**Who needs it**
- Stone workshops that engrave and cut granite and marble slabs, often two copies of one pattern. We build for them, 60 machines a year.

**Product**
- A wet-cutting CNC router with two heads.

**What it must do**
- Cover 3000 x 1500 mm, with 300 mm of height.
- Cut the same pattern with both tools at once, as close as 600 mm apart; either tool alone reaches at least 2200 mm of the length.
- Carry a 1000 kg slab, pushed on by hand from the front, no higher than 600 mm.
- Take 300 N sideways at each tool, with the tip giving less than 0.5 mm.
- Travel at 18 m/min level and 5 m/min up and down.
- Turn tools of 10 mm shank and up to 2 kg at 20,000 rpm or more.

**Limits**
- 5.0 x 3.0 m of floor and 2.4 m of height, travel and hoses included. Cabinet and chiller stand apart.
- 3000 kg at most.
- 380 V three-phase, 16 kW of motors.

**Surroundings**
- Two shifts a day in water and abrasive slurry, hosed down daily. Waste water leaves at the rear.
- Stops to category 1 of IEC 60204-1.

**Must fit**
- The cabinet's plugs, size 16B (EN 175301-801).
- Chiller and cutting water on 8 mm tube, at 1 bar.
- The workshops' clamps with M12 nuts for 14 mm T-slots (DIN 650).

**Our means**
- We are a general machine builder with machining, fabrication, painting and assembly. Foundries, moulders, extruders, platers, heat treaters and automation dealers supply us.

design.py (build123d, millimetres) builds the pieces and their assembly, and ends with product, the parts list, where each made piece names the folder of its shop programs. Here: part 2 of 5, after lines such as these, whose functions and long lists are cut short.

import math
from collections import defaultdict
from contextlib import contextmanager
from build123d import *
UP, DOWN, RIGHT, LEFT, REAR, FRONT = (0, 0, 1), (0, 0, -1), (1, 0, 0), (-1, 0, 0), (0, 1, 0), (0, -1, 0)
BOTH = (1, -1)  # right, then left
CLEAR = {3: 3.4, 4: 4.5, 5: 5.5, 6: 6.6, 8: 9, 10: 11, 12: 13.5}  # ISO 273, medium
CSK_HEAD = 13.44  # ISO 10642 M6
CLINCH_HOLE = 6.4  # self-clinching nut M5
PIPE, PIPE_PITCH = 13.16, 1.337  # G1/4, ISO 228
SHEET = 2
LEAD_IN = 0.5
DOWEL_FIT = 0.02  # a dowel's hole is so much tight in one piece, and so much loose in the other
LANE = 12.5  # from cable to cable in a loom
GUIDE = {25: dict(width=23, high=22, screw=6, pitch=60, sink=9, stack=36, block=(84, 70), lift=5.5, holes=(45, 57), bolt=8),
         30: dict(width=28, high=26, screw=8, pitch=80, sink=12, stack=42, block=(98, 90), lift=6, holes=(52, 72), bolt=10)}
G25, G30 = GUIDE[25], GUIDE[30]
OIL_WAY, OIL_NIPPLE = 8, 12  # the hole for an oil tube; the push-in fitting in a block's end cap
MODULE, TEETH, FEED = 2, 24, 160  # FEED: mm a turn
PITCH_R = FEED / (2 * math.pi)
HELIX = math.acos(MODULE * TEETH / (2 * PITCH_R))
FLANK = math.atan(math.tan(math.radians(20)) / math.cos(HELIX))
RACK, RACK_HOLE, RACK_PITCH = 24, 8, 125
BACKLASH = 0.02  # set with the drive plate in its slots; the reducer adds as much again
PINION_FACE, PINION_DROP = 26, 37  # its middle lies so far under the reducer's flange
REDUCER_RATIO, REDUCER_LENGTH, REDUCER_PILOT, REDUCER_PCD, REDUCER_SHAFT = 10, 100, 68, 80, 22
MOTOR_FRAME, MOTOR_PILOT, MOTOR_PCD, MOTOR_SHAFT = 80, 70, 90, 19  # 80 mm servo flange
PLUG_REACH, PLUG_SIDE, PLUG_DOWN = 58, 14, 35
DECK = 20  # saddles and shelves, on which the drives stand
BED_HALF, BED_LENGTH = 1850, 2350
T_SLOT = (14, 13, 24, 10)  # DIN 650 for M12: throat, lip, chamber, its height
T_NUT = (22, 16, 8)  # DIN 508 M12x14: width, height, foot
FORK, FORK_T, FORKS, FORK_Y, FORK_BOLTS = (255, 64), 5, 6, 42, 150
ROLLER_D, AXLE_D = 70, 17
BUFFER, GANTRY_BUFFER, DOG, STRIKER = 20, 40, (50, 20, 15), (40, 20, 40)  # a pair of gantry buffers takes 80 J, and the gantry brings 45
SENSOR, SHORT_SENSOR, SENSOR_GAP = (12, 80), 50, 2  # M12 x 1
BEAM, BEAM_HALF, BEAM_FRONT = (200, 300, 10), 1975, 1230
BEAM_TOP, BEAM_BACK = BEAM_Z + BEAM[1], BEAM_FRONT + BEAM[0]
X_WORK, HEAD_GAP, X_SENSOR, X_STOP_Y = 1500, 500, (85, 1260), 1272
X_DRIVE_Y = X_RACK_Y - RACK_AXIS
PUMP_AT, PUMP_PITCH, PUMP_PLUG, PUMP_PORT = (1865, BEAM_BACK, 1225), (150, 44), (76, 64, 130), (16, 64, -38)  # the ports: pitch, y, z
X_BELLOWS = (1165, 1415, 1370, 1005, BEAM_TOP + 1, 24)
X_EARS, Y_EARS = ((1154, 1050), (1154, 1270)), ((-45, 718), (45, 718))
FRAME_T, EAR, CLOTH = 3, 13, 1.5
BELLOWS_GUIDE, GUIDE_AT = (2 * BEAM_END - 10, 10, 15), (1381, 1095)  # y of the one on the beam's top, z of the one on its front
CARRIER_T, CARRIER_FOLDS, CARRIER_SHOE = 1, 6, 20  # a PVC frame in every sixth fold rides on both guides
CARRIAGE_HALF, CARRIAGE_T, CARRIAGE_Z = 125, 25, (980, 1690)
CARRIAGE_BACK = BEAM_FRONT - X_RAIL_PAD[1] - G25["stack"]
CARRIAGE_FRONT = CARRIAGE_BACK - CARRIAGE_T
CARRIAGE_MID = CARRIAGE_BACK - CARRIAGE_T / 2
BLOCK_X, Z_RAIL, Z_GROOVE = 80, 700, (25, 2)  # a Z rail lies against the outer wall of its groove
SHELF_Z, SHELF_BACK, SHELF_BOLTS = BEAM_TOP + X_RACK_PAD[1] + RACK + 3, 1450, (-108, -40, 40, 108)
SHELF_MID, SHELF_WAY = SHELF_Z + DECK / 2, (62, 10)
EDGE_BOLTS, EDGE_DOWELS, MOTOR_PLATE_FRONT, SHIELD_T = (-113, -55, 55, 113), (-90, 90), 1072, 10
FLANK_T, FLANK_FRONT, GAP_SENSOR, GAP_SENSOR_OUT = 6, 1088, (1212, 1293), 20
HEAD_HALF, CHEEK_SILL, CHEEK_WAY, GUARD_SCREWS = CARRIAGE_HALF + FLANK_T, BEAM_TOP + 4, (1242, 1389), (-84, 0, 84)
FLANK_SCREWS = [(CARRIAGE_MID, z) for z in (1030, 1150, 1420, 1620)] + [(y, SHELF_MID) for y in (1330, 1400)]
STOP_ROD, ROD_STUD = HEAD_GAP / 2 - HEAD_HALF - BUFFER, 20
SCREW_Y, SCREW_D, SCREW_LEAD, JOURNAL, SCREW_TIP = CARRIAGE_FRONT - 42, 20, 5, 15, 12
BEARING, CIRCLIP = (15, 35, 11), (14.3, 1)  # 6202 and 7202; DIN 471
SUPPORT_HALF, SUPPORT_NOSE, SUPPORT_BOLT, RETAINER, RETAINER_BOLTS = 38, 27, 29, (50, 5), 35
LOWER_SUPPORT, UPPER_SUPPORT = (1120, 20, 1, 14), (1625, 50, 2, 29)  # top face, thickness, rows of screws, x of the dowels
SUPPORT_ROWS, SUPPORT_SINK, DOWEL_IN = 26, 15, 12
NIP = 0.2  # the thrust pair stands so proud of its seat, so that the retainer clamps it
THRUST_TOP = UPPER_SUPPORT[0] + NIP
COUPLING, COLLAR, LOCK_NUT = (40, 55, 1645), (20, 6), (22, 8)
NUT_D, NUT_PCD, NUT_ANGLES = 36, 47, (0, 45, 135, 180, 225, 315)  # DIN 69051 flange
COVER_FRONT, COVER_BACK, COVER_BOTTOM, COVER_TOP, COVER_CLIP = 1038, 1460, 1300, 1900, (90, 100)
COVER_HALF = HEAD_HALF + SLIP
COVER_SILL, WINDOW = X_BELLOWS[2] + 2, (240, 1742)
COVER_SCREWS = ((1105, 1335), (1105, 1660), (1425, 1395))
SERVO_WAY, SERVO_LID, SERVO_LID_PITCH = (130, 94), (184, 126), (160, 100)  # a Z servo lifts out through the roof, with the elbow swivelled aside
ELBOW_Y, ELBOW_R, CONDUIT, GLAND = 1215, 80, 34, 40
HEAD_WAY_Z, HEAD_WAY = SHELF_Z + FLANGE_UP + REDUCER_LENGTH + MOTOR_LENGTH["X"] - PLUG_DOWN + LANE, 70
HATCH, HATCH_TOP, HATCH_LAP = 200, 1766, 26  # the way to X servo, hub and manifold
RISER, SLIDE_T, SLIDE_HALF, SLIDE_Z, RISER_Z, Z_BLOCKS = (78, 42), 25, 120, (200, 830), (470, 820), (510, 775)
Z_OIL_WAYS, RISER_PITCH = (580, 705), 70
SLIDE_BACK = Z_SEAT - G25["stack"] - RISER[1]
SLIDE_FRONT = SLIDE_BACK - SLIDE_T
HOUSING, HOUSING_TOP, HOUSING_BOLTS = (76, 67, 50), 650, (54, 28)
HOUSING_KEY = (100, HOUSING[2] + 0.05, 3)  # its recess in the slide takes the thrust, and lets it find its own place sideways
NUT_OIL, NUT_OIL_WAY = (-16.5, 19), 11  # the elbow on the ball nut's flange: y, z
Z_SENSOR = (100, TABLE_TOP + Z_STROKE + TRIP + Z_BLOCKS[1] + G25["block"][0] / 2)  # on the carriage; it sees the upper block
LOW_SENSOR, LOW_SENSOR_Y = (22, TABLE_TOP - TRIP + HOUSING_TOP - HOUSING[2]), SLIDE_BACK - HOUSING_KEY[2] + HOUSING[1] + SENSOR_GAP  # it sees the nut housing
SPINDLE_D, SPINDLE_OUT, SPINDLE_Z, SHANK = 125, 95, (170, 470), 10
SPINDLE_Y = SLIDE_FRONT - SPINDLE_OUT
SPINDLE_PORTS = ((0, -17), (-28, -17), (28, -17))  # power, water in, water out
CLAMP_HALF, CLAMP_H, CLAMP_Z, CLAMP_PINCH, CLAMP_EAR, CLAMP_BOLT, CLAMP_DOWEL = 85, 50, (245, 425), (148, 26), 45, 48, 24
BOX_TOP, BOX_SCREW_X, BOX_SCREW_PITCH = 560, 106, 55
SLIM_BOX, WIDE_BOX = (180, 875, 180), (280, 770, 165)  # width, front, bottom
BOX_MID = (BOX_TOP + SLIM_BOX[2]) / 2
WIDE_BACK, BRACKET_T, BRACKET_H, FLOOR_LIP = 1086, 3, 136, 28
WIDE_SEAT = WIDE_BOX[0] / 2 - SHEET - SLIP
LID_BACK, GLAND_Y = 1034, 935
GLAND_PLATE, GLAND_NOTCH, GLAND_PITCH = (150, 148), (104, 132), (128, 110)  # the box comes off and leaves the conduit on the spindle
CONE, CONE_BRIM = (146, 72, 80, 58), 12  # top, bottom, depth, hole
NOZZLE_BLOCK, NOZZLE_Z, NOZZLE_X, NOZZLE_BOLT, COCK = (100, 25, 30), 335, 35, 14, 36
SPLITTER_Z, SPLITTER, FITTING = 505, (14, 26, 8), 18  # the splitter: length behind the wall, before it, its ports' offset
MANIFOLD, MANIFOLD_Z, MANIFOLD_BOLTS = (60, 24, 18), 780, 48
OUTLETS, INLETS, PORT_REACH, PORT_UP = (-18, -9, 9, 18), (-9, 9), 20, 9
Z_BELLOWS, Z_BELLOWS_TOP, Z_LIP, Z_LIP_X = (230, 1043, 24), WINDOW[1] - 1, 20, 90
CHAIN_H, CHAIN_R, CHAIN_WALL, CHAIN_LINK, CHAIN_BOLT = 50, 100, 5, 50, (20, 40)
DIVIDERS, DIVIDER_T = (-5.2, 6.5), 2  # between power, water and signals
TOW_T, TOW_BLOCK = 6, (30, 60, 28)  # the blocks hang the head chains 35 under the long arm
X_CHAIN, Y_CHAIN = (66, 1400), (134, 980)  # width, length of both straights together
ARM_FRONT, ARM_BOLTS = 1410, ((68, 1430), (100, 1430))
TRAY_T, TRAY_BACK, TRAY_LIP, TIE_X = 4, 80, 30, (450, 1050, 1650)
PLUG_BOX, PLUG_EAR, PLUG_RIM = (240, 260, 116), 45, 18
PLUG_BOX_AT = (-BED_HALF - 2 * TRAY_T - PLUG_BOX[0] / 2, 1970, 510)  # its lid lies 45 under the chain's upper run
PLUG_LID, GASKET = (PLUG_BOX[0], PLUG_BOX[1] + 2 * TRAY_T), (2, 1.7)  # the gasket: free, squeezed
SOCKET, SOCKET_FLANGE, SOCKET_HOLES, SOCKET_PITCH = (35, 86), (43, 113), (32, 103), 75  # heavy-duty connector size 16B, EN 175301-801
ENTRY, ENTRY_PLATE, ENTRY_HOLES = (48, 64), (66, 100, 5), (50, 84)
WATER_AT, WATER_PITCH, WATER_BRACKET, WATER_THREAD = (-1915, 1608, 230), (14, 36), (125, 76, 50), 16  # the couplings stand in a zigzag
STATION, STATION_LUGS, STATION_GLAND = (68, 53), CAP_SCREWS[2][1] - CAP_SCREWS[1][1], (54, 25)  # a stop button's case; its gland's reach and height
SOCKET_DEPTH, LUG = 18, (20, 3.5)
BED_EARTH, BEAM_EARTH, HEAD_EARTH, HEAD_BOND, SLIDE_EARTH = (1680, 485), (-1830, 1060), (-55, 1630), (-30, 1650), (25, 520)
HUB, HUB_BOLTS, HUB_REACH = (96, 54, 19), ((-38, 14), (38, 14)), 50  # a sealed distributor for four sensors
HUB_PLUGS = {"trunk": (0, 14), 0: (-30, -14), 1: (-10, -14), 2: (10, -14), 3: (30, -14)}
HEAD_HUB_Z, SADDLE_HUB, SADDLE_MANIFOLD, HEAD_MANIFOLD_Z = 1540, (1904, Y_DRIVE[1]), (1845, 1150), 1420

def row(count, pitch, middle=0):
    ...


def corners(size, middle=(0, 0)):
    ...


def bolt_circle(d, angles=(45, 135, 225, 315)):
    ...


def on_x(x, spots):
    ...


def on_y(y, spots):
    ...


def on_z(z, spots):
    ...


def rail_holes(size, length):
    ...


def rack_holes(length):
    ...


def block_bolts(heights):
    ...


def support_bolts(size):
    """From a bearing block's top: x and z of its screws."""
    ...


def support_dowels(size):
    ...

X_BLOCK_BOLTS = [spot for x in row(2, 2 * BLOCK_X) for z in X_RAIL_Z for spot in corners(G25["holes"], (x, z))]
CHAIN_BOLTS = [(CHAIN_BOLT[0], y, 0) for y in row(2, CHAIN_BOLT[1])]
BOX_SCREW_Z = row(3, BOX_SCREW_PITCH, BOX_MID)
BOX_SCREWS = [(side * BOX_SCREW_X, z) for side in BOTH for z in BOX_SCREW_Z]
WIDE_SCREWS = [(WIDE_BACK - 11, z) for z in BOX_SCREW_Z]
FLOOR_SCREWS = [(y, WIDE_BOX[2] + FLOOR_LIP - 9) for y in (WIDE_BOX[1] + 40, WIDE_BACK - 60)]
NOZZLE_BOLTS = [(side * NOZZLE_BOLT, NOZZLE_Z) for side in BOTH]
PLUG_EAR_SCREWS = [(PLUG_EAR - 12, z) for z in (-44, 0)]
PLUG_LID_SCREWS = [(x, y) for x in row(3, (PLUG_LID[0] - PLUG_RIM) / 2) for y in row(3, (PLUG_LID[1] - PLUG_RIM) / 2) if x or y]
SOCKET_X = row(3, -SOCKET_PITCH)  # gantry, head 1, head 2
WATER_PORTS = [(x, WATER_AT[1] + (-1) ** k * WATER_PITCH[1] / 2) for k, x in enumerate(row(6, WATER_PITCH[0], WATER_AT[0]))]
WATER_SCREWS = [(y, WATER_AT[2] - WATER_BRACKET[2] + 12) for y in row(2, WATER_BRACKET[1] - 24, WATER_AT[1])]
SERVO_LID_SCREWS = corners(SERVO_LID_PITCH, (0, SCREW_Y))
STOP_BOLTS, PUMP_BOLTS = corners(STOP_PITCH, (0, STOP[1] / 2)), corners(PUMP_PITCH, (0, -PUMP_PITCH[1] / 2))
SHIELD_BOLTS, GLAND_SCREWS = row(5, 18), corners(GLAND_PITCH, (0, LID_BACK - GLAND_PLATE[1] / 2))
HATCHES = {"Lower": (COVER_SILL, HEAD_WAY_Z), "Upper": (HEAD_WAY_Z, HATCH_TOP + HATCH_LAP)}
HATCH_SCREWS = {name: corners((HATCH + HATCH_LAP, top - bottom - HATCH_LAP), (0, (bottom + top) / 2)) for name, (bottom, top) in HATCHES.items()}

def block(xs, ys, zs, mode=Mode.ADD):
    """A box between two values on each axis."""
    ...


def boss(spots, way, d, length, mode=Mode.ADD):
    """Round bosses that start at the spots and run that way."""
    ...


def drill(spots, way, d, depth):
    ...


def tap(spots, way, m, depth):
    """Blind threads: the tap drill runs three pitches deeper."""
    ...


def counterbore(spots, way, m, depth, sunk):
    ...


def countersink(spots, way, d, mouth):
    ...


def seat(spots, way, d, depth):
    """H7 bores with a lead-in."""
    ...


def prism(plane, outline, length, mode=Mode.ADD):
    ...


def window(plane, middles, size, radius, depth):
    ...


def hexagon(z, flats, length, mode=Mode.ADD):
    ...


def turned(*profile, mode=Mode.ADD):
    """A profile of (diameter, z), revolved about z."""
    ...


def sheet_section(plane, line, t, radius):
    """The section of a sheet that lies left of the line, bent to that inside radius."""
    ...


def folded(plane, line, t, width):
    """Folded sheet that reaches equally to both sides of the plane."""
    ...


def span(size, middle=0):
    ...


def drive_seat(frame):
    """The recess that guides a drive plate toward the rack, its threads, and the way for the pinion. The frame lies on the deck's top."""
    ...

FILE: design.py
def make_connector_box():
    x, z = PLUG_BOX[0] / 2, PLUG_BOX[2] / 2
    with BuildPart() as part:
        folded(Plane.XZ, [(-x, z), (-x, -z), (x, -z), (x, z)], SHEET, PLUG_BOX[1])
    return part.part


def box_end(end, cut_out, holes):
    """An end wall of the connector box, with an ear that stands on the bed's wall."""
    wall = -BED_HALF - PLUG_BOX_AT[0]
    with BuildPart() as part:
        folded(Plane.XY, [(-PLUG_BOX[0] / 2, 0), (wall, 0), (wall, end * PLUG_EAR)][::end], TRAY_T, PLUG_BOX[2])
        window(Plane.XZ, [(x, 0) for x in SOCKET_X], cut_out, 2, -end * TRAY_T)
        drill(on_y(0, [spot for x in SOCKET_X for spot in corners(holes, (x, 0))]), (0, end, 0), 4, TRAY_T)
        drill([(wall, end * y, z) for y, z in PLUG_EAR_SCREWS], LEFT, CLEAR[6], TRAY_T)
    return part.part


def make_connector_apron():
    return box_end(-1, ENTRY, ENTRY_HOLES)


def make_connector_panel():
    return box_end(1, SOCKET, SOCKET_HOLES)


def box_top(t, hole, frame=True):
    with BuildPart() as part:
        with BuildSketch():
            RectangleRounded(*PLUG_LID, 2)
            if frame:
                RectangleRounded(PLUG_LID[0] - 2 * PLUG_RIM, PLUG_LID[1] - 2 * PLUG_RIM, 6, mode=Mode.SUBTRACT)
            with Locations(PLUG_LID_SCREWS):
                Circle(hole / 2, mode=Mode.SUBTRACT)
        extrude(amount=t)
    return part.part


def make_connector_rim():
    return box_top(TRAY_T, 4)


def make_connector_gasket():
    return box_top(GASKET[0], CLEAR[4])


def make_connector_lid():
    return box_top(SHEET, CLEAR[4], frame=False)


def make_water_bracket():
    reach, wide, high = WATER_BRACKET
    _, y, z = WATER_AT
    with BuildPart() as part:
        folded(Plane.XZ.offset(-y), [(-BED_HALF, z - high), (-BED_HALF, z), (-BED_HALF - reach, z)], TRAY_T, wide)
        drill(on_z(z, WATER_PORTS), DOWN, WATER_THREAD + 0.5, TRAY_T)
        drill(on_x(-BED_HALF, WATER_SCREWS), LEFT, CLEAR[6], TRAY_T)
    return part.part


# ---------------------------------------------------------------- carriage, under the head cover
def make_carriage_plate():
    (bottom, top), datum = CARRIAGE_Z, BLOCK_X + G25["width"] / 2
    with BuildPart() as part:
        block(span(2 * CARRIAGE_HALF), (0, CARRIAGE_T), CARRIAGE_Z)
        counterbore(on_y(0, X_BLOCK_BOLTS + [(x, SHELF_MID) for x in SHELF_BOLTS]), REAR, 8, CARRIAGE_T, 9)
        for side in BOTH:
            block((side * datum, side * (datum - Z_GROOVE[0])), (0, Z_GROOVE[1]), CARRIAGE_Z, Mode.SUBTRACT)
        tap([(side * BLOCK_X, Z_GROOVE[1], (bottom + top) / 2 + z) for side in BOTH for z in rail_holes(25, Z_RAIL)], REAR, 6, 14)
        for size in (LOWER_SUPPORT, UPPER_SUPPORT):
            drill([(x, 0, size[0] + z) for x, z in support_bolts(size)], REAR, 8, CARRIAGE_T)
            drill([(x, 0, size[0] + z) for x, z in support_dowels(size)], REAR, 8 - DOWEL_FIT, CARRIAGE_T)
        drill(on_y(0, [Z_SENSOR, LOW_SENSOR]), REAR, SENSOR[0], CARRIAGE_T)
        drill([(x, CARRIAGE_T / 2, top) for x in EDGE_DOWELS], DOWN, 6 - DOWEL_FIT, DOWEL_IN + 4)
        tap([(x, CARRIAGE_T, HEAD_HUB_Z + z) for x, z in HUB_BOLTS], FRONT, 4, 10)
        tap([(x, CARRIAGE_T, HEAD_MANIFOLD_Z) for x in row(2, MANIFOLD_BOLTS)], FRONT, 4, 10)
        tap(on_y(CARRIAGE_T, [HEAD_EARTH, HEAD_BOND]), FRONT, 6, 10)
        tap([(x, CARRIAGE_T / 2, top) for x in EDGE_BOLTS], DOWN, 8, 17)
        tap([(x, CARRIAGE_T / 2, bottom) for x in SHIELD_BOLTS], UP, 8, 17)
        for side in BOTH:
            tap([(side * CARRIAGE_HALF, CARRIAGE_T / 2, z) for y, z in FLANK_SCREWS if y == CARRIAGE_MID], (-side, 0, 0), 6, 12)
    return part.part


def make_motor_shelf():
    with BuildPart() as part:
        block(span(2 * CARRIAGE_HALF), (CARRIAGE_BACK, SHELF_BACK), (0, DECK))
        drive_seat(Plane((0, X_DRIVE_Y, DECK), REAR, UP))
        drill([(side * X_SENSOR[0], X_SENSOR[1], DECK) for side in BOTH], DOWN, SENSOR[0], DECK)
        window(Plane.XY, [(0, CARRIAGE_BACK + PORT_UP)], SHELF_WAY, 4.5, DECK)
        tap(on_z(DECK, ARM_BOLTS), DOWN, 6, 13)
        tap([(x, CARRIAGE_BACK, DECK / 2) for x in SHELF_BOLTS], REAR, 8, 16)
        tap([(x, SHELF_BACK, DECK / 2) for x in GUARD_SCREWS], FRONT, 5, 12)
        for side in BOTH:
            tap([(side * CARRIAGE_HALF, y, DECK / 2) for y, z in FLANK_SCREWS if z == SHELF_MID], (-side, 0, 0), 6, 12)
            tap([(side * CARRIAGE_HALF, X_STOP_Y, DECK / 2)], (-side, 0, 0), 8, 16)
    return part.part


def make_pinion_guard():
    with BuildPart() as part:
        folded(Plane.YZ, [(X_BELLOWS[1], CHEEK_SILL), (SHELF_BACK + SHEET, CHEEK_SILL), (SHELF_BACK + SHEET, SHELF_Z + DECK - 1)], SHEET, 2 * CARRIAGE_HALF - 1)
        drill([(x, SHELF_BACK, SHELF_MID) for x in GUARD_SCREWS], REAR, CLEAR[5], SHEET)
    return part.part


def make_carriage_cheek():
    bottom, top, throat, sill = CARRIAGE_Z[0] - SHIELD_T, CARRIAGE_Z[1], CARRIAGE_BACK + 9, CHEEK_SILL
    with BuildPart() as part:
        with BuildSketch(Plane.YZ) as face:
            Polygon((FLANK_FRONT, bottom), (throat, bottom), (throat, sill), (SHELF_BACK, sill), (SHELF_BACK, COVER_SILL + 48), (CARRIAGE_BACK, top), (FLANK_FRONT, top), align=None)
            with Locations((CHEEK_WAY[0], SHELF_Z)):  # dogs, rack and bellows guide pass here
                Rectangle(CHEEK_WAY[1] - CHEEK_WAY[0], 60, align=(Align.MIN, Align.MAX), mode=Mode.SUBTRACT)
            fillet(face.vertices(), 3)
        extrude(amount=FLANK_T)
        drill(on_x(FLANK_T, FLANK_SCREWS), LEFT, CLEAR[6], FLANK_T)
        countersink(on_x(FLANK_T, FLANK_SCREWS), LEFT, CLEAR[6], CSK_HEAD)
        drill(on_x(FLANK_T, COVER_SCREWS + X_EARS), LEFT, 5, FLANK_T)
        drill([(FLANK_T, X_STOP_Y, SHELF_MID)], LEFT, CLEAR[8], FLANK_T)
    return part.part


def make_sensor_cheek():
    with BuildPart() as part:  # the left one, which can take the sensor that watches the other head
        add(make_carriage_cheek())
        mirror(about=Plane.YZ, mode=Mode.REPLACE)
        drill(on_x(-FLANK_T, [GAP_SENSOR]), RIGHT, SENSOR[0], FLANK_T)
    return part.part


def make_stop_rod():
    with BuildPart() as part:
        turned((0, -ROD_STUD), (6, -ROD_STUD), (8, 1 - ROD_STUD), (8, -3), (6.2, -3), (6.2, 0), (BUFFER - 1, 0), (BUFFER, LEAD_IN),
               (BUFFER, STOP_ROD - LEAD_IN), (BUFFER - 1, STOP_ROD), (0, STOP_ROD))
        tap([(0, 0, STOP_ROD)], DOWN, 6, 9)
        drill([(-BUFFER / 2, 0, STOP_ROD / 2)], RIGHT, 6.5, BUFFER)  # for a tommy bar
    return part.part


BUFFER_SPOTS = [(side * BLOCK_X, SLIDE_BACK + RISER[1] / 2) for side in BOTH]


def make_z_motor_plate():
    with BuildPart() as part:
        block(span(2 * CARRIAGE_HALF), (MOTOR_PLATE_FRONT, CARRIAGE_BACK), (0, DECK))
        fillet(part.edges().filter_by(Axis.Z), 5)
        seat([(0, SCREW_Y, DECK)], DOWN, MOTOR_PILOT, DECK)
        drill([(x, SCREW_Y + y, DECK) for x, y in bolt_circle(MOTOR_PCD)] + on_z(DECK, BUFFER_SPOTS), DOWN, 6, DECK)
        drill([(x, CARRIAGE_MID, DECK) for x in EDGE_BOLTS], DOWN, CLEAR[8], DECK)
        drill([(x, CARRIAGE_MID, DECK) for x in EDGE_DOWELS], DOWN, 6 + DOWEL_FIT, DECK)
    return part.part


def make_splash_shield():
    with BuildPart() as part:
        block(span(2 * CARRIAGE_HALF - 1), (FLANK_FRONT, CARRIAGE_BACK), (-SHIELD_T, 0))
        fillet(part.edges().filter_by(Axis.Z), 3)
        drill(on_z(0, BUFFER_SPOTS), DOWN, 6, SHIELD_T)
        drill([(x, CARRIAGE_MID, 0) for x in SHIELD_BOLTS], DOWN, CLEAR[8], SHIELD_T)
    return part.part


def support(size, depth):
    """A bearing block about the ball screw's axis, with its top on z = 0."""
    t, back = size[1], CARRIAGE_FRONT - SCREW_Y
    block(span(2 * SUPPORT_HALF), (-SUPPORT_NOSE, back), (-t, 0))
    seat([(0, 0, 0)], DOWN, BEARING[1], depth)
    drill([(0, 0, 0)], DOWN, 28, t)
    counterbore(on_y(-SUPPORT_NOSE, support_bolts(size)), REAR, 8, SUPPORT_NOSE + back, SUPPORT_SINK)
    drill(on_y(back, support_dowels(size)), FRONT, 8 + DOWEL_FIT, DOWEL_IN + 2)


def make_lower_support():
    with BuildPart() as part:
        support(LOWER_SUPPORT, BEARING[2] + 2)  # the ring floats as the screw warms
    return part.part


def make_upper_support():
    with BuildPart() as part:
        support(UPPER_SUPPORT, 2 * BEARING[2] - NIP)
        tap(on_z(0, corners((RETAINER_BOLTS, RETAINER_BOLTS))), DOWN, 5, 10)
    return part.part


def make_bearing_retainer():
    with BuildPart() as part:
        with BuildSketch():
            RectangleRounded(RETAINER[0], RETAINER[0], 6)
            Circle(29 / 2, mode=Mode.SUBTRACT)
            with Locations(corners((RETAINER_BOLTS, RETAINER_BOLTS))):
                Circle(CLEAR[5] / 2, mode=Mode.SUBTRACT)
        extrude(amount=RETAINER[1])
    return part.part


# ---------------------------------------------------------------- slide
def make_nut_housing():
    wide, deep, high = HOUSING
    front = SLIDE_BACK - HOUSING_KEY[2] - SCREW_Y
    with BuildPart() as part:
        block(span(wide), (front, front + deep), (-high, 0))
        chamfer(part.edges().filter_by(Axis.Z).group_by(Axis.Y)[-1], 10)
        seat([(0, 0, 0)], DOWN, NUT_D, high)
        tap(on_z(0, bolt_circle(NUT_PCD, NUT_ANGLES)), DOWN, 6, 12)
        tap(on_y(front, corners(HOUSING_BOLTS, (0, -high / 2))), REAR, 8, 19)
    return part.part


def make_riser():
    with BuildPart() as part:
        block(span(RISER[0]), (0, RISER[1]), RISER_Z)
        drill(on_y(0, [spot for z in Z_BLOCKS for spot in corners(G25["holes"][::-1], (0, z))]), REAR, CLEAR[8], RISER[1])
        drill([(0, 0, z) for z in Z_OIL_WAYS], REAR, OIL_WAY, RISER[1])
        tap([(0, 0, z) for z in row(2, RISER_PITCH, sum(RISER_Z) / 2)], REAR, 8, 16)
    return part.part


RISER_BOLTS = [(side * BLOCK_X, z) for side in BOTH for z in row(2, RISER_PITCH, sum(RISER_Z) / 2)]
NUT_BOLTS = corners(HOUSING_BOLTS, (0, HOUSING_TOP - HOUSING[2] / 2))


def make_slide_plate():
    with BuildPart() as part:
        block(span(2 * SLIDE_HALF), (0, SLIDE_T), SLIDE_Z)
        counterbore(on_y(0, block_bolts(Z_BLOCKS) + RISER_BOLTS + NUT_BOLTS), REAR, 8, SLIDE_T, 9)
        counterbore([(side * CLAMP_BOLT, SLIDE_T, z) for side in BOTH for z in CLAMP_Z], FRONT, 10, SLIDE_T, 11)
        drill([(side * CLAMP_DOWEL, 0, z) for side in BOTH for z in CLAMP_Z], REAR, 6 + DOWEL_FIT, SLIDE_T)
        drill([(side * BLOCK_X, 0, z) for side in BOTH for z in Z_OIL_WAYS], REAR, OIL_WAY, SLIDE_T)
        drill([(0, 0, HOUSING_TOP + NUT_OIL[1])], REAR, NUT_OIL_WAY, SLIDE_T)
        window(Plane.XZ.offset(-SLIDE_T), [(0, HOUSING_TOP - HOUSING[2] / 2)], HOUSING_KEY[:2], 9, HOUSING_KEY[2])
        tap(on_y(0, [SLIDE_EARTH]), REAR, 6, 10)
        tap(on_y(0, BOX_SCREWS + [(side * Z_LIP_X, SLIDE_Z[1] - Z_LIP / 2) for side in BOTH]), REAR, 5, 12)
        tap([(x, 0, MANIFOLD_Z) for x in row(2, MANIFOLD_BOLTS)], REAR, 4, 10)
    return part.part


def make_clamp_seat():
    with BuildPart() as part:
        with BuildSketch():
            with Locations((0, 1)):
                Rectangle(2 * CLAMP_HALF, SPINDLE_OUT - 1, align=(Align.CENTER, Align.MIN))
            Circle(SPINDLE_D / 2, mode=Mode.SUBTRACT)
        extrude(amount=CLAMP_H / 2, both=True)
        tap(on_y(1, corners(CLAMP_PINCH)), REAR, 8, 17)
        tap([(side * CLAMP_BOLT, SPINDLE_OUT, 0) for side in BOTH], FRONT, 10, 24)
        drill([(side * CLAMP_DOWEL, SPINDLE_OUT, 0) for side in BOTH], FRONT, 6 - DOWEL_FIT, 14)
    return part.part


def make_clamp_cap():
    crest = SPINDLE_D / 2 + 16
    with BuildPart() as part:
        with BuildSketch() as face:
            half = [(CLAMP_HALF, -1), (CLAMP_HALF, -CLAMP_EAR), (62, -CLAMP_EAR), (30, -crest)]
            Polygon(*[(-x, y) for x, y in half], *half[::-1], align=None)
            fillet([v for v in face.vertices() if abs(v.X) < CLAMP_HALF - 1], 11)
            Circle(SPINDLE_D / 2, mode=Mode.SUBTRACT)
        extrude(amount=CLAMP_H / 2, both=True)
        drill(on_y(-1, corners(CLAMP_PINCH)), FRONT, CLEAR[8], CLAMP_EAR)
    return part.part


# ---------------------------------------------------------------- head covers and spindle boxes
COVER_LINE = [(COVER_BACK, COVER_SILL), (COVER_BACK, COVER_TOP - COVER_CLIP[1]), (COVER_BACK - COVER_CLIP[0], COVER_TOP), (COVER_FRONT + SHEET, COVER_TOP)]


def make_cover_back():
    with BuildPart() as part:
        folded(Plane.YZ, COVER_LINE, SHEET, 2 * COVER_HALF)
        window(Plane.XY.offset(COVER_TOP - SHEET), [(0, SCREW_Y)], SERVO_WAY, 6, SHEET)
        drill(on_z(COVER_TOP, SERVO_LID_SCREWS), DOWN, CLINCH_HOLE, SHEET)
        drill([(0, ELBOW_Y, COVER_TOP)], DOWN, GLAND + 0.5, SHEET)
        window(Plane.XZ.offset(-COVER_BACK), [(0, COVER_SILL)], (HATCH, 2 * (HATCH_TOP - COVER_SILL)), 10, SHEET)
        drill(on_y(COVER_BACK, HATCH_SCREWS["Lower"] + HATCH_SCREWS["Upper"]), FRONT, CLINCH_HOLE, SHEET)
    return part.part


def make_servo_lid():
    with BuildPart() as part:
        with BuildSketch():
            with Locations((0, SCREW_Y)):
                RectangleRounded(*SERVO_LID, 6)
            with Locations(SERVO_LID_SCREWS):
                Circle(CLEAR[5] / 2, mode=Mode.SUBTRACT)
        extrude(amount=SHEET)
    return part.part


def hatch(name):
    """The two halves meet at the grommet, so that they come off and leave the loom whole."""
    bottom, top = HATCHES[name]
    with BuildPart() as part:
        with BuildSketch(Plane.XZ):
            with Locations((0, (bottom + top) / 2)):
                RectangleRounded(HATCH + 2 * HATCH_LAP, top - bottom - 0.6, 4)
            with Locations((0, HEAD_WAY_Z)):
                Circle(HEAD_WAY / 2, mode=Mode.SUBTRACT)
            with Locations(HATCH_SCREWS[name]):
                Circle(CLEAR[5] / 2, mode=Mode.SUBTRACT)
        extrude(amount=-SHEET)
    return part.part


def make_lower_hatch():
    return hatch("Lower")


def make_upper_hatch():
    return hatch("Upper")


def make_cover_side():
    with BuildPart() as part:
        with BuildSketch(Plane.YZ) as face:
            Polygon(*COVER_LINE, (COVER_FRONT + SHEET, COVER_BOTTOM), (COVER_FRONT + 72, COVER_BOTTOM), (X_BELLOWS[0] - 2, COVER_SILL), align=None)
            fillet([v for v in face.vertices() if v.X > COVER_FRONT + 10], 2 * SHEET)
            with Locations(COVER_SCREWS):
                Circle(CLEAR[5] / 2, mode=Mode.SUBTRACT)
        extrude(amount=SHEET / 2, both=True)
    return part.part


def make_cover_front():
    with BuildPart() as part:
        block(span(2 * (COVER_HALF + SHEET)), (0, SHEET), (COVER_BOTTOM, COVER_TOP))
        window(Plane.XZ, [(0, COVER_BOTTOM)], (WINDOW[0], 2 * (WINDOW[1] - COVER_BOTTOM)), 6, -SHEET)
        drill([(side * Z_LIP_X, 0, Z_BELLOWS_TOP + Z_LIP / 2) for side in BOTH], REAR, CLINCH_HOLE, SHEET)
    return part.part


def box_front(box):
    """The front and top of a spindle box, with a notch for the conduit and a hole for the water."""
    wide, front, bottom = box
    with BuildPart() as part:
        folded(Plane.YZ, [(LID_BACK, BOX_TOP), (front, BOX_TOP), (front, bottom)], SHEET, wide - 2 * SHEET)
        drill(on_y(front, NOZZLE_BOLTS), REAR, CLINCH_HOLE, SHEET)
        drill([(0, front, SPLITTER_Z)], REAR, 12.5, SHEET)
        window(Plane.XY.offset(BOX_TOP - SHEET), [(0, LID_BACK)], (GLAND_NOTCH[0], 2 * GLAND_NOTCH[1]), 10, SHEET)
        drill(on_z(BOX_TOP, GLAND_SCREWS), DOWN, CLINCH_HOLE, SHEET)
    return part.part


def make_gland_plate():
    with BuildPart() as part:
        with BuildSketch():
            with Locations((0, LID_BACK)):
                RectangleRounded(*GLAND_PLATE, 4, align=(Align.CENTER, Align.MAX))
            with Locations((0, GLAND_Y)):
                Circle((GLAND + 0.5) / 2, mode=Mode.SUBTRACT)
            with Locations(GLAND_SCREWS):
                Circle(CLEAR[5] / 2, mode=Mode.SUBTRACT)
        extrude(amount=SHEET)
    return part.part


def make_slim_box_front():
    return box_front(SLIM_BOX)


def make_wide_box_front():
    return box_front(WIDE_BOX)


def make_slim_box_side():
    wide, front, bottom = SLIM_BOX
    with BuildPart() as part:
        folded(Plane.XY, [(wide / 2, front), (wide / 2, SLIDE_FRONT - SHEET), (SLIDE_HALF, SLIDE_FRONT - SHEET)], SHEET, BOX_TOP - bottom)
        drill([(BOX_SCREW_X, SLIDE_FRONT, z - BOX_MID) for z in BOX_SCREW_Z], FRONT, CLEAR[5], SHEET)
    return part.part


def make_wide_box_side():
    _, front, bottom = WIDE_BOX
    with BuildPart() as part:
        with BuildSketch(Plane.YZ):
            with Locations((front, bottom)):
                RectangleRounded(WIDE_BACK - front, BOX_TOP - bottom, 2 * SHEET, align=Align.MIN)
            with Locations(WIDE_SCREWS + FLOOR_SCREWS):
                Circle(CLEAR[5] / 2, mode=Mode.SUBTRACT)
        extrude(amount=SHEET / 2, both=True)
    return part.part


def make_box_floor():
    with BuildPart() as part:
        half, front = WIDE_SEAT, WIDE_BOX[1] + 2 * SHEET
        folded(Plane.XZ.offset(-(front + WIDE_BACK) / 2), [(-half, FLOOR_LIP), (-half, 0), (half, 0), (half, FLOOR_LIP)], BRACKET_T, WIDE_BACK - front)
        drill([(0, SPINDLE_Y, 0)], UP, CONE[0] - 12, BRACKET_T)
        drill([(-half, y, z - WIDE_BOX[2]) for y, z in FLOOR_SCREWS], RIGHT, CLINCH_HOLE, 2 * half)
    return part.part


def make_splash_cone():
    top, bottom, deep, hole = CONE
    with BuildPart() as part:
        line = [(hole / 2, 0), (bottom / 2, 0), (top / 2, deep - SHEET), (top / 2 + CONE_BRIM, deep - SHEET)]
        revolve(sheet_section(Plane.XZ, line, SHEET, 2.5 * SHEET), Axis.Z)
    return part.part


def make_box_bracket():
    out = WIDE_SEAT
    with BuildPart() as part:
        folded(Plane.XY, [(BOX_SCREW_X - 12, SLIDE_FRONT - BRACKET_T), (out, SLIDE_FRONT - BRACKET_T), (out, WIDE_BACK)], BRACKET_T, BRACKET_H)
        drill([(BOX_SCREW_X, SLIDE_FRONT, z - BOX_MID) for z in BOX_SCREW_Z], FRONT, CLEAR[5], BRACKET_T)
        drill([(out, y, z - BOX_MID) for y, z in WIDE_SCREWS], LEFT, CLINCH_HOLE, BRACKET_T)
    return part.part


def make_nozzle_block():
    wide, deep, high = NOZZLE_BLOCK
    with BuildPart() as part:
        Box(wide, deep, high)
        drill([(side * NOZZLE_X, 0, high / 2) for side in BOTH], DOWN, PIPE, high)
        drill([(side * NOZZLE_BOLT, -deep / 2, 0) for side in BOTH], REAR, CLEAR[5], deep)
    return part.part


# ---------------------------------------------------------------- bought: guides and drives
def rail_section(size, play=0.0):
    half, high = GUIDE[size]["width"] / 2 + play, GUIDE[size]["high"]
    right = [(half, 0), (half, high - 15), (half - 3, high - 12), (half - 3, high - 9), (half, high - 6), (half, high - 2), (half - 2, high + play)]
    return right + [(-y, z) for y, z in right[::-1]]


def make_rail(size, length):
    guide = GUIDE[size]
    with BuildPart() as part:
        prism(Plane.YZ.offset(-length / 2), rail_section(size), length)
        counterbore([(x, 0, guide["high"]) for x in rail_holes(size, length)], DOWN, guide["screw"], guide["high"], guide["sink"])
    return part.part


def make_guide_block(size):
    guide = GUIDE[size]
    (long, wide), top = guide["block"], guide["stack"]
    with BuildPart() as part:
        block(span(long), span(2 * guide["width"] + 2), (guide["lift"], top - 1))  # body, end caps and wipers
        block(span(long - 26), span(wide), (top - 14, top))
        prism(Plane.YZ.offset(-long / 2), rail_section(size, 0.04), long, Mode.SUBTRACT)
        drill(on_z(top, corners(guide["holes"])), DOWN, guide["bolt"], 14)
        boss([(long / 2, 0, top - PORT_UP)], RIGHT, 8, OIL_NIPPLE)
    return part.part


def make_rack(length):
    """Along y, with its back on x = 0 and its teeth toward -x; each end lies in the middle of a gap."""
    step, line, slant = FEED / TEETH, MODULE - RACK, RACK * math.tan(HELIX)
    tip, root = step / 4 - MODULE * math.tan(FLANK) - BACKLASH / 4, step / 4 + 1.25 * MODULE * math.tan(FLANK) - BACKLASH / 4
    tooth = [(line + 1.25 * MODULE, -root), (line - MODULE, -tip), (line - MODULE, tip), (line + 1.25 * MODULE, root)]
    teeth = [(x, middle + y) for middle in row(round(length / step), step) for x, y in tooth]
    with BuildPart() as part:
        with BuildSketch(Plane((0, -slant / 2, 0))):
            Polygon((0, -length / 2), (tooth[0][0], -length / 2), *teeth, (tooth[0][0], length / 2), (0, length / 2), align=None)
        extrude(amount=math.hypot(RACK, slant), dir=Vector(0, slant, RACK).normalized())
        counterbore([(-RACK_HOLE, y, RACK) for y in rack_holes(length)], DOWN, 6, RACK, 7)
    return part.part


def make_pinion():
    """In the frame of the reducer's flange; a tooth points along x at the middle of its face."""
    base, twist = PITCH_R * math.cos(FLANK), math.degrees(PINION_FACE * math.tan(HELIX) / PITCH_R)
    bottom = -PINION_DROP - PINION_FACE / 2

    def flank(r, side, tooth):
        roll = math.acos(min(base / r, 1))
        half = math.pi / (2 * TEETH) - BACKLASH / 4 / PITCH_R + math.tan(FLANK) - FLANK - math.tan(roll) + roll
        return Vector(r, 0).rotate(Axis.Z, math.degrees(side * half) + tooth * 360 / TEETH - twist / 2)

    root, radii = PITCH_R - 1.25 * MODULE, [base + (PITCH_R + MODULE - base) * (k / 7) ** 2 for k in range(8)]
    with BuildPart() as part:
        with BuildSketch(Plane.XY.offset(bottom), mode=Mode.PRIVATE) as face:
            with BuildLine():
                for k in range(TEETH):
                    for side in BOTH:
                        Line(flank(root, side, k), flank(base, side, k))
                        Spline(*[flank(r, side, k) for r in radii])
                    Line(flank(radii[-1], -1, k), flank(radii[-1], 1, k))
                    Line(flank(root, 1, k), flank(root, -1, k + 1))
            make_face()
        add(Solid.extrude_linear_with_rotation(face.sketch.face(), (0, 0, bottom), (0, 0, PINION_FACE), twist))
        boss([(0, 0, bottom + PINION_FACE)], UP, 40, 14)
        drill([(0, 0, 0)], DOWN, REDUCER_SHAFT, -bottom)
        block((0, REDUCER_SHAFT / 2 + 2.8), span(6), (bottom, 0), Mode.SUBTRACT)  # DIN 6885
    return part.part


def make_reducer():
    with BuildPart() as part:
        turned((0, -5), (REDUCER_PILOT - 1, -5), (REDUCER_PILOT - 0.04, -4.5), (REDUCER_PILOT - 0.04, 0), (90, 0), (90, 65), (0, 65))
        block(span(MOTOR_FRAME), span(MOTOR_FRAME), (65, REDUCER_LENGTH))
        turned((0, -5), (30.1, -5), (30.1, 24.9), (62, 24.9), (62, 45.1), (40.1, 45.1), (40.1, REDUCER_LENGTH - 4),
               (MOTOR_PILOT, REDUCER_LENGTH - 4), (MOTOR_PILOT, REDUCER_LENGTH), (0, REDUCER_LENGTH), mode=Mode.SUBTRACT)
        drill(on_z(0, bolt_circle(REDUCER_PCD)), UP, 6, 12)
        drill(on_z(REDUCER_LENGTH, bolt_circle(MOTOR_PCD)), DOWN, 6, 16)
    return part.part


def make_reducer_output():
    with BuildPart() as part:  # planet carrier, shaft and its fitted key
        turned((0, -46), (REDUCER_SHAFT - 2, -46), (REDUCER_SHAFT, -45), (REDUCER_SHAFT, -10), (30, -10), (30, 25), (60, 25), (60, 45), (0, 45))
        block((0, REDUCER_SHAFT / 2 + 2.5), span(6), (-42, -14))
        drill([(0, 0, -46)], UP, 8, 19)
    return part.part

def make_reducer_input():
    with BuildPart() as part:  # sun gear with its clamp hub
        turned((0, 45.2), (40, 45.2), (40, REDUCER_LENGTH - 6), (MOTOR_SHAFT, REDUCER_LENGTH - 6), (MOTOR_SHAFT, 62), (0, 62))
    return part.part


def make_servo(length):
    with BuildPart() as part:
        with BuildSketch():
            RectangleRounded(MOTOR_FRAME, MOTOR_FRAME, 5)
        extrude(amount=length - 22)
        window(Plane.XY.offset(8), corners((MOTOR_FRAME, MOTOR_FRAME)), (29, 29), 6, length)
        turned((0, -3), (MOTOR_PILOT - 1, -3), (MOTOR_PILOT - 0.04, -2.5), (MOTOR_PILOT - 0.04, 0), (0, 0))
        turned((0, length - 22), (70, length - 22), (70, length - 3), (64, length), (0, length))  # encoder
        boss([(0, side * PLUG_SIDE, length - PLUG_DOWN) for side in BOTH], RIGHT, 18, PLUG_REACH)  # keyed plugs: power, encoder
        turned((0, -3), (MOTOR_SHAFT + 0.1, -3), (MOTOR_SHAFT + 0.1, 14.9), (45, 14.9), (45, 70.1), (0, 70.1), mode=Mode.SUBTRACT)
        drill(on_z(0, bolt_circle(MOTOR_PCD)), UP, CLEAR[6], 8)
    return part.part


def make_servo_rotor():
    with BuildPart() as part:
        turned((0, -35), (MOTOR_SHAFT - 1, -35), (MOTOR_SHAFT, -34.5), (MOTOR_SHAFT, 15), (44, 15), (44, 70), (0, 70))
    return part.part


def make_ball_screw():
    low, top, end = LOWER_SUPPORT[0], UPPER_SUPPORT[0], COUPLING[2] + 25
    ring, neck = low - BEARING[2], THRUST_TOP - 2 * BEARING[2]
    foot, tail = ring - 4, JOURNAL + 0.01  # k6; the thrust pair slides on, and the lock nut clamps it
    with BuildPart() as part:
        turned((0, foot), (JOURNAL - 1, foot), (tail, foot + LEAD_IN), (tail, low), (SCREW_D, low), (SCREW_D, neck), (JOURNAL, neck),
               (JOURNAL, top + 16), (SCREW_TIP, top + 17), (SCREW_TIP, end - LEAD_IN), (SCREW_TIP - 1, end), (0, end))
        turned((CIRCLIP[0], ring), (SCREW_D, ring), (SCREW_D, ring - CIRCLIP[1] - 0.1), (CIRCLIP[0], ring - CIRCLIP[1] - 0.1), mode=Mode.SUBTRACT)
    return part.part


def make_ball_nut():
    with BuildPart() as part:
        with BuildSketch():
            Circle(58 / 2)
            Rectangle(60, 44, mode=Mode.INTERSECT)
            with Locations(bolt_circle(NUT_PCD, NUT_ANGLES)):
                Circle(CLEAR[6] / 2, mode=Mode.SUBTRACT)
        extrude(amount=10)
        boss([(0, 0, 0)], DOWN, NUT_D - 0.04, 41)
        boss([(0, NUT_OIL[0], 0)], UP, 8, NUT_OIL[1] + 5)  # push-in elbow for the oil
        boss([(0, *NUT_OIL)], FRONT, 7, OIL_NIPPLE)
        drill([(0, 0, 10)], DOWN, SCREW_D + 0.1, 51)
    return part.part


def make_ring(bore, outside, high):
    """A washer, or one ring of a bearing."""
    with BuildPart() as part:
        turned((bore, 0), (outside, 0), (outside, high), (bore, high))
    return part.part


def make_nut(m, flats, high):
    with BuildPart() as part:
        hexagon(0, flats, high)
        drill([(0, 0, 0)], UP, m, high)
    return part.part


def make_lock_nut():
    with BuildPart() as part:
        block(span(LOCK_NUT[0]), span(LOCK_NUT[0]), (0, LOCK_NUT[1]))
        chamfer(part.edges().filter_by(Axis.Z), 2)
        drill([(0, 0, 0)], UP, JOURNAL, LOCK_NUT[1])
    return part.part


def make_circlip():
    with BuildPart() as part:
        with BuildSketch():
            Circle(19 / 2)
            with Locations([(9, y) for y in row(2, 5.4)]):
                Circle(2)
                Circle(0.85, mode=Mode.SUBTRACT)
            Circle(CIRCLIP[0] / 2, mode=Mode.SUBTRACT)
            Rectangle(12, 1.6, align=(Align.MIN, Align.CENTER), mode=Mode.SUBTRACT)
        extrude(amount=-CIRCLIP[1])
    return part.part


def make_coupling():
    d, length, _ = COUPLING
    with BuildPart() as part:
        turned((SCREW_TIP, 0), (d, 0), (d, 20), (d - 4, 20), (d - 4, length - 20), (d, length - 20), (d, length), (MOTOR_SHAFT, length), (MOTOR_SHAFT, length / 2), (SCREW_TIP, length / 2))
    return part.part


def make_spindle():
    low, top = SPINDLE_Z
    with BuildPart() as part:
        turned((40.1, 85), (54, 85), (62, 100), (98, 135), (104, 145), (104, low), (SPINDLE_D - 2, low), (SPINDLE_D, low + 1), (SPINDLE_D, top - 3), (SPINDLE_D - 6, top),
               (0, top), (0, top - 39.9), (62, top - 39.9), (62, low + 49.9), (40.1, low + 49.9))
        boss(on_z(top, SPINDLE_PORTS[:1]), UP, 26, 12)
        boss(on_z(top, SPINDLE_PORTS[1:]), UP, 14, 12)
    return part.part


def make_spindle_shaft():
    low, top = SPINDLE_Z
    with BuildPart() as part:  # ER25 nose, ISO 15488
        turned((25, 55), (32, 55), (32, 72), (40, 72), (40, low + 50), (60, low + 50), (60, top - 40), (0, top - 40), (0, 95), (18, 95), (18, 80))
        for side in BOTH:  # flats for the spanner that holds it while the nut is tightened
            block((side * 18, side * 20), span(40), (73, 84), Mode.SUBTRACT)
    return part.part


def make_collet():
    with BuildPart() as part:
        turned((SHANK - 0.04, 46), (19, 46), (25, 51), (25, 55), (18, 80), (SHANK - 0.04, 80))
        for z, turn in ((58, 0), (68, 30)):  # slit from both ends, so that the nut closes it in the taper
            with Locations((0, 0, z)):
                with PolarLocations(10, 6, turn):
                    Box(12, 0.8, 34, mode=Mode.SUBTRACT)
    return part.part


def make_collet_nut():
    with BuildPart() as part:
        turned((19, 45), (38, 45), (42, 47), (42, 66), (32, 66), (32, 52), (25, 52), (25, 51), (19, 46))
        with Locations((0, 0, 51)):
            with PolarLocations(21, 6):
                Box(5, 5, 12, mode=Mode.SUBTRACT)
    return part.part


def make_diamond_burr():
    with BuildPart() as part:
        turned((0, 0), (2, 0), (SHANK, 22), (SHANK, 80), (0, 80))
    return part.part


# ---------------------------------------------------------------- bought: way covers and chains
def arch(shape, near, far):
    """The outline of a bellows between two depths under its outside."""
    a, b, top, first, second, _ = shape
    return [(a + near, first), (a + near, top - near), (b - near, top - near), (b - near, second), (b - far, second), (b - far, top - far), (a + far, top - far), (a + far, first)]


BELLOWS_SHOES = (((X_BELLOWS[0] + X_BELLOWS[5], BEAM_FRONT - 2), GUIDE_AT[1] + BELLOWS_GUIDE[1] / 2 + 0.3),
                 ((GUIDE_AT[0] - BELLOWS_GUIDE[1], X_BELLOWS[1] - X_BELLOWS[5]), BEAM_TOP + BELLOWS_GUIDE[2] + 0.3))  # from and to in y; underside


def make_bellows(shape, ears, length, folds, shoes=()):
    """Along x from 0: pleated cloth between two end frames; with shoes, it has carriers."""
    pleat, step = shape[5], (length - 2 * FRAME_T) / (2 * folds)
    ribs = [Wire.make_polygon(on_x(FRAME_T + k * step, arch(shape, k % 2 * pleat, k % 2 * pleat + CLOTH))) for k in range(2 * folds + 1)]
    with BuildPart() as part:
        with BuildSketch(Plane.YZ, Plane.YZ.offset(length - FRAME_T)):
            Polygon(*arch(shape, -0.5, pleat + CLOTH)[::-1], align=None)
            with Locations(ears):
                RectangleRounded(2 * EAR, 2 * EAR, 2)
                Circle(CLEAR[5] / 2, mode=Mode.SUBTRACT)
        extrude(amount=FRAME_T, dir=RIGHT)
        if shoes:
            with BuildSketch(*[Plane.YZ.offset(FRAME_T + 2 * k * step - CARRIER_T / 2) for k in range(CARRIER_FOLDS, folds, CARRIER_FOLDS)]):
                Polygon(*arch(shape, -0.5, pleat + CLOTH)[::-1], align=None)
                for (front, back), z in shoes:
                    with Locations((front, z)):
                        Rectangle(back - front, CARRIER_SHOE, align=Align.MIN)
            extrude(amount=CARRIER_T, dir=RIGHT)
        add(Solid.make_loft(ribs, ruled=True), clean=False)
    return part.part


def make_z_bellows(length, folds=14):
    wide, front, pleat = Z_BELLOWS
    step = (length - 2 * FRAME_T) / (2 * folds)
    zigzag = [(front + k % 2 * pleat, FRAME_T + k * step) for k in range(2 * folds + 1)]
    with BuildPart() as part:
        prism(Plane.YZ.offset(-wide / 2), zigzag + [(y + CLOTH, z) for y, z in zigzag[::-1]], wide)
        for y, z in ((front, 0), (COVER_FRONT, length - FRAME_T)):
            block(span(wide), (y, front + pleat + CLOTH), (z, z + FRAME_T))
        block(span(wide), (SLIDE_FRONT - FRAME_T, SLIDE_FRONT), (-Z_LIP, 0))
        block(span(wide), (COVER_FRONT - FRAME_T, COVER_FRONT), (length - FRAME_T, length + Z_LIP))
        drill([(side * Z_LIP_X, SLIDE_FRONT, -Z_LIP / 2) for side in BOTH], FRONT, CLEAR[5], FRAME_T)
        drill([(side * Z_LIP_X, COVER_FRONT, length + Z_LIP / 2) for side in BOTH], FRONT, CLEAR[5], FRAME_T)
    return part.part


def chain_bend(chain, moving):
    """Where the middle of a chain's bend lies, when its fixed end is at 0 and its moving end as given."""
    return (chain[1] + moving) / 2


def make_drag_chain(chain, moving):
    """Its lower run starts at the origin and goes along x; its upper run comes back to the moving end."""
    wide, bend = chain[0], chain_bend(chain, moving)
    with BuildPart() as part:
        with BuildLine(Plane.XZ):
            Line((0, 0), (bend, 0))
            ThreePointArc((bend, 0), (bend + CHAIN_R, CHAIN_R), (bend, 2 * CHAIN_R))
            Line((bend, 2 * CHAIN_R), (moving, 2 * CHAIN_R))
        with BuildSketch(Plane.YZ):
            Rectangle(wide, CHAIN_H)
            Rectangle(wide - 2 * CHAIN_WALL, CHAIN_H - 2 * CHAIN_WALL, mode=Mode.SUBTRACT)
            shelves = chain == Y_CHAIN  # the loom's rows lie flat in the bed's chain, and upright in a head's
            with Locations([(0, v) if shelves else (v, 0) for v in DIVIDERS]):
                Rectangle(*((wide, DIVIDER_T) if shelves else (DIVIDER_T, CHAIN_H)))
        sweep()
        gaps = [(x, 0, z) for start, z in ((0, 0), (moving, 2 * CHAIN_R)) for x in range(int(start) + CHAIN_LINK + 5, int(bend) - 15, CHAIN_LINK)]
        with Locations(gaps):  # between the links' cross bars
            Box(CHAIN_LINK / 2, wide - 2 * CHAIN_WALL - 2, CHAIN_H + 2, mode=Mode.SUBTRACT)
        drill([(CHAIN_BOLT[0], y, -CHAIN_H / 2) for y in row(2, CHAIN_BOLT[1])], UP, 5, CHAIN_WALL)
    return part.part


def make_chain_end(chain):
    """The bracket that tows a chain's last link, hanging from z = 0."""
    with BuildPart() as part:
        block((0, CHAIN_LINK), span(chain[0] + 6), (-CHAIN_H + 5, 0))
        fillet(part.edges().filter_by(Axis.Y).group_by(Axis.Z)[0], 15)
        block((0, CHAIN_LINK), span(chain[0] + 0.5), (-CHAIN_H, -TOW_T), Mode.SUBTRACT)
        drill(CHAIN_BOLTS, DOWN, 5, TOW_T)
    return part.part


# ---------------------------------------------------------------- bought: fittings and electrics
def make_roller():
    with BuildPart() as part:
        Cylinder(ROLLER_D / 2, FORK[0] - 2 * FORK_T - 3)
        chamfer(part.edges().filter_by(GeomType.CIRCLE), 4)
        Cylinder(12, FORK[0] - 2 * FORK_T - 1)  # only the bearings' inner rings can touch the fork
        Hole((AXLE_D + 0.1) / 2)
    return part.part


def make_buffer(size, m, stud):
    with BuildPart() as part:
        turned((0, -stud), (m, -stud), (m, 0), (size, 0), (size, size - 2), (size - 4, size), (0, size))
    return part.part


def make_sensor(length):
    d = SENSOR[0]
    with BuildPart() as part:
        turned((0, 0), (d - 1, 0), (d, LEAD_IN), (d, length - 8), (d - 3, length - 8), (d - 3, length), (0, length))
    return part.part


def make_sensor_hub():
    with BuildPart() as part:  # with its leads' M12 plugs screwed in
        block(span(HUB[0]), span(HUB[1]), (0, HUB[2]))
        fillet(part.edges().filter_by(Axis.Z), 5)
        boss(on_z(0, HUB_PLUGS.values()), UP, 15, HUB_REACH)
        drill(on_z(0, HUB_BOLTS), UP, CLEAR[4], HUB[2])
    return part.part


def make_conduit_gland():
    with BuildPart() as part:
        turned((GLAND, -10), (GLAND, 0), (46, 0), (44, 26), (CONDUIT + 1, 26), (CONDUIT + 1, -10))
        hexagon(0, 48, 7)
        drill([(0, 0, 0)], UP, CONDUIT + 1, 7)
    return part.part


def make_conduit_elbow():
    with BuildPart() as part:
        hexagon(0, 48, 5)
        boss([(0, 0, 0)], DOWN, GLAND, 10)
        drill([(0, 0, 5)], DOWN, CONDUIT + 1, 15)
        with BuildLine(Plane.YZ):
            bend = JernArc((0, 5), (0, 1), ELBOW_R, 90)
            Line((-ELBOW_R, 5 + ELBOW_R), (-ELBOW_R - 20, 5 + ELBOW_R))
        with BuildSketch(Plane.XY.offset(5)):
            Circle(44 / 2)
            Circle((CONDUIT + 1) / 2, mode=Mode.SUBTRACT)
        sweep()
    return part.part


def make_grommet(hole, wall, lip=3):
    flange = hole + 2 * lip
    with BuildPart() as part:
        turned((hole - 8, -wall - 2), (flange, -wall - 2), (flange, -wall), (hole, -wall), (hole, 0), (flange, 0), (flange, 2), (hole - 8, 2))
    return part.part


def make_cable_tie():
    with BuildPart() as part:
        block((-7, 19), span(12), (0, 2))
        boss([(8, 0, CHAIN_H / 2)], RIGHT, CHAIN_H - 2, 7.6)
        drill([(8, 0, CHAIN_H / 2)], RIGHT, CHAIN_H - 5, 7.6)
        drill([(0, 0, 0)], UP, CLEAR[4], 2)
    return part.part


def make_splitter():
    behind, before, offset = SPLITTER
    with BuildPart() as part:  # a bulkhead Y for 8 mm tube
        block(span(32), span(16), (0, 14))
        fillet(part.edges().filter_by(Axis.Z), 6)
        boss([(0, 0, 0)], DOWN, SENSOR[0], behind)
        boss([(side * offset, 0, 0) for side in BOTH], UP, 14, before)
        drill([(0, 0, -behind)], UP, 6, 22)
        drill([(side * offset, 0, before) for side in BOTH], DOWN, 6, 21)
        block(span(16), span(5), (4, 10), Mode.SUBTRACT)
    return part.part


def make_push_fitting():
    with BuildPart() as part:
        turned((0, -9), (PIPE, -9), (PIPE, 0), (14, 0), (14, FITTING), (0, FITTING))
        hexagon(0, 17, 8)
        drill([(0, 0, 18)], DOWN, 6, 27)
    return part.part


def make_nozzle_valve():
    with BuildPart() as part:
        turned((0, 9), (PIPE, 9), (PIPE, 0), (18, 0), (18, -COCK), (0, -COCK))
        hexagon(-7, 19, 7)
        boss([(0, 0, -17)], FRONT, 8, 14)
        block(span(5), (-20, -13), span(24, -17))
        drill([(0, 0, 9)], DOWN, 6, 45)
        drill([(0, 0, -COCK)], UP, PIPE, 11)
    return part.part


NOZZLE_BEAD, NOZZLE_TURN = 15, {"Wide": 14, "Slim": 11}  # length of a bead; how far the last five are turned, so that the jet meets the tool's tip


def nozzle_beads(kind):
    places = [Location((0, 0, -6))]
    for turn in [0] * 10 + [NOZZLE_TURN[kind]] * 5:
        places.append(places[-1] * Location((0, 0, -NOZZLE_BEAD), (turn, 0, 0)))
    return places


def make_nozzle(kind):
    down, beads = (Align.CENTER, Align.CENTER, Align.MAX), nozzle_beads(kind)
    with BuildPart() as part:
        boss([(0, 0, 0)], UP, PIPE, 8)
        hexagon(-7, 17, 7)
        with Locations([bead * Pos(0, 0, 2) for bead in beads[:-1]]):
            Cone(5, 8, NOZZLE_BEAD + 2, align=down)
        with Locations(beads[-1] * Pos(0, 0, 2)):
            Cone(3.5, 8, 30, align=down)
        with Locations([bead * Pos(0, 0, 1) for bead in beads[10:-1]]):
            Cylinder(2.5, NOZZLE_BEAD + 2, align=down, mode=Mode.SUBTRACT)
        with Locations(beads[-1] * Pos(0, 0, 1)):
            Cylinder(2.4, 30, align=down, mode=Mode.SUBTRACT)
        drill([(0, 0, 8)], DOWN, 6, 16 + 10 * NOZZLE_BEAD)
    return part.part


def make_oil_manifold():
    with BuildPart() as part:
        block(span(MANIFOLD[0]), span(MANIFOLD[1]), (0, MANIFOLD[2]))
        boss([(x, 0, PORT_UP) for x in (*OUTLETS, 0)], FRONT, 7, PORT_REACH)
        boss([(x, 0, PORT_UP) for x in INLETS], REAR, 7, PORT_REACH)
        drill([(x, 0, 0) for x in row(2, MANIFOLD_BOLTS)], UP, CLEAR[4], MANIFOLD[2])
    return part.part


def make_oil_pump():
    with BuildPart() as part:
        block(span(120), (4, 124), (-30, 150))  # tank
        block((-40, 115), (24, 104), (150, 230))
        fillet(part.edges().group_by(Axis.Z)[-1] + part.edges().filter_by(Axis.Z), 12)
        block(span(PUMP_PITCH[0] + 24), (0, 4), (-PUMP_PITCH[1] - 15, 15))
        boss([(-25, 124, 120)], REAR, 36, 12)  # filler cap
        boss([PUMP_PLUG], UP, 16, 20)
        boss([(-40, 64, 190)], LEFT, 76, 55)
        boss([(-95, 64, 190)], LEFT, 56, 18)
        boss([(x, *PUMP_PORT[1:]) for x in row(4, PUMP_PORT[0])], UP, 10, 8)
        drill(on_y(0, PUMP_BOLTS), REAR, CLEAR[6], 4)
    return part.part


def make_socket():
    wide, long = SOCKET
    with BuildPart() as part:
        block(span(SOCKET_FLANGE[0]), span(SOCKET_FLANGE[1]), (0, 4))
        block(span(SOCKET_FLANGE[0] - 1), span(long + 7), (4, 29))
        fillet(part.edges().filter_by(Axis.Z), 3)
        block(span(wide - 1), span(long - 2), (-SOCKET_DEPTH, 0))
        block((SOCKET_FLANGE[0] / 2 - 1, SOCKET_FLANGE[0] / 2 + 8), span(long - 10), (14, 24))  # lever
        for y in row(4, 15.7):  # four modules
            block(span(wide - 1), span(14.7, y), (17, 29), Mode.SUBTRACT)
        drill([(10, long / 2 - 5, 29)], DOWN, 4, 12)  # key
        drill(on_z(0, corners(SOCKET_HOLES)), UP, CLEAR[4], 4)
    return part.part


def make_cable_entry(loom):
    with BuildPart() as part:  # a membrane grips and seals each lead
        block(span(ENTRY_PLATE[0]), span(ENTRY_PLATE[1]), (0, ENTRY_PLATE[2]))
        fillet(part.edges().filter_by(Axis.Z), 5)
        drill(on_z(0, corners(ENTRY_HOLES)), UP, CLEAR[4], ENTRY_PLATE[2])
        for across, up, kind in loom.values():
            if kind not in (WATER, OIL):
                drill([(across * LANE, up * LANE, 0)], UP, kind[0], ENTRY_PLATE[2])
    return part.part


def make_water_coupling():
    with BuildPart() as part:
        turned((6, -30), (14, -30), (14, -14), (WATER_THREAD, -14), (WATER_THREAD, 0), (14, 0), (14, FITTING), (6, FITTING))
        hexagon(0, 19, 6)
        drill([(0, 0, 0)], UP, 6, 6)
    return part.part


def make_stop_button():
    wide, high = STATION
    with BuildPart() as part:
        block(span(wide), span(wide), (0, high))
        fillet(part.edges().filter_by(Axis.Z), 6)
        block(span(20), span(STATION_LUGS + 16), (0, 3))
        drill([(0, y, 0) for y in row(2, STATION_LUGS)], UP, CLEAR[4], 3)
        boss([(0, 0, STATION_GLAND[1])], RIGHT, 17, STATION_GLAND[0])
        turned(*[(d, high + z) for d, z in ((0, 0), (30, 0), (30, 8), (20, 8), (20, 18), (40, 18), (40, 25), (30, 30), (0, 31))])
    return part.part


def make_earth_lug():
    reach, high = LUG
    with BuildPart() as part:
        with BuildSketch():
            Circle(12 / 2)
            Rectangle(reach, 5, align=(Align.MIN, Align.CENTER))
            Circle(6.4 / 2, mode=Mode.SUBTRACT)
        extrude(amount=1)
        boss([(reach, 0, high)], LEFT, 6, 11)
    return part.part


def make_t_nut():
    wide, high, foot = T_NUT
    with BuildPart() as part:
        block(span(wide), span(wide), (-foot, 0))
        block(span(T_SLOT[0] - 0.4), span(wide), (0, high - foot))
        drill([(0, 0, -foot)], UP, 12, high)
    return part.part


def make_clinch_nut():
    with BuildPart() as part:
        turned((5, -0.9), (CLINCH_HOLE, -0.9), (CLINCH_HOLE, 0), (8.7, 0), (8.7, 2), (5, 2))
    return part.part


def make_dowel(d, length):
    with BuildPart() as part:
        Cylinder(d / 2, length, align=(Align.CENTER, Align.CENTER, Align.MIN))
        chamfer(part.edges().filter_by(GeomType.CIRCLE), d / 10)
    return part.part
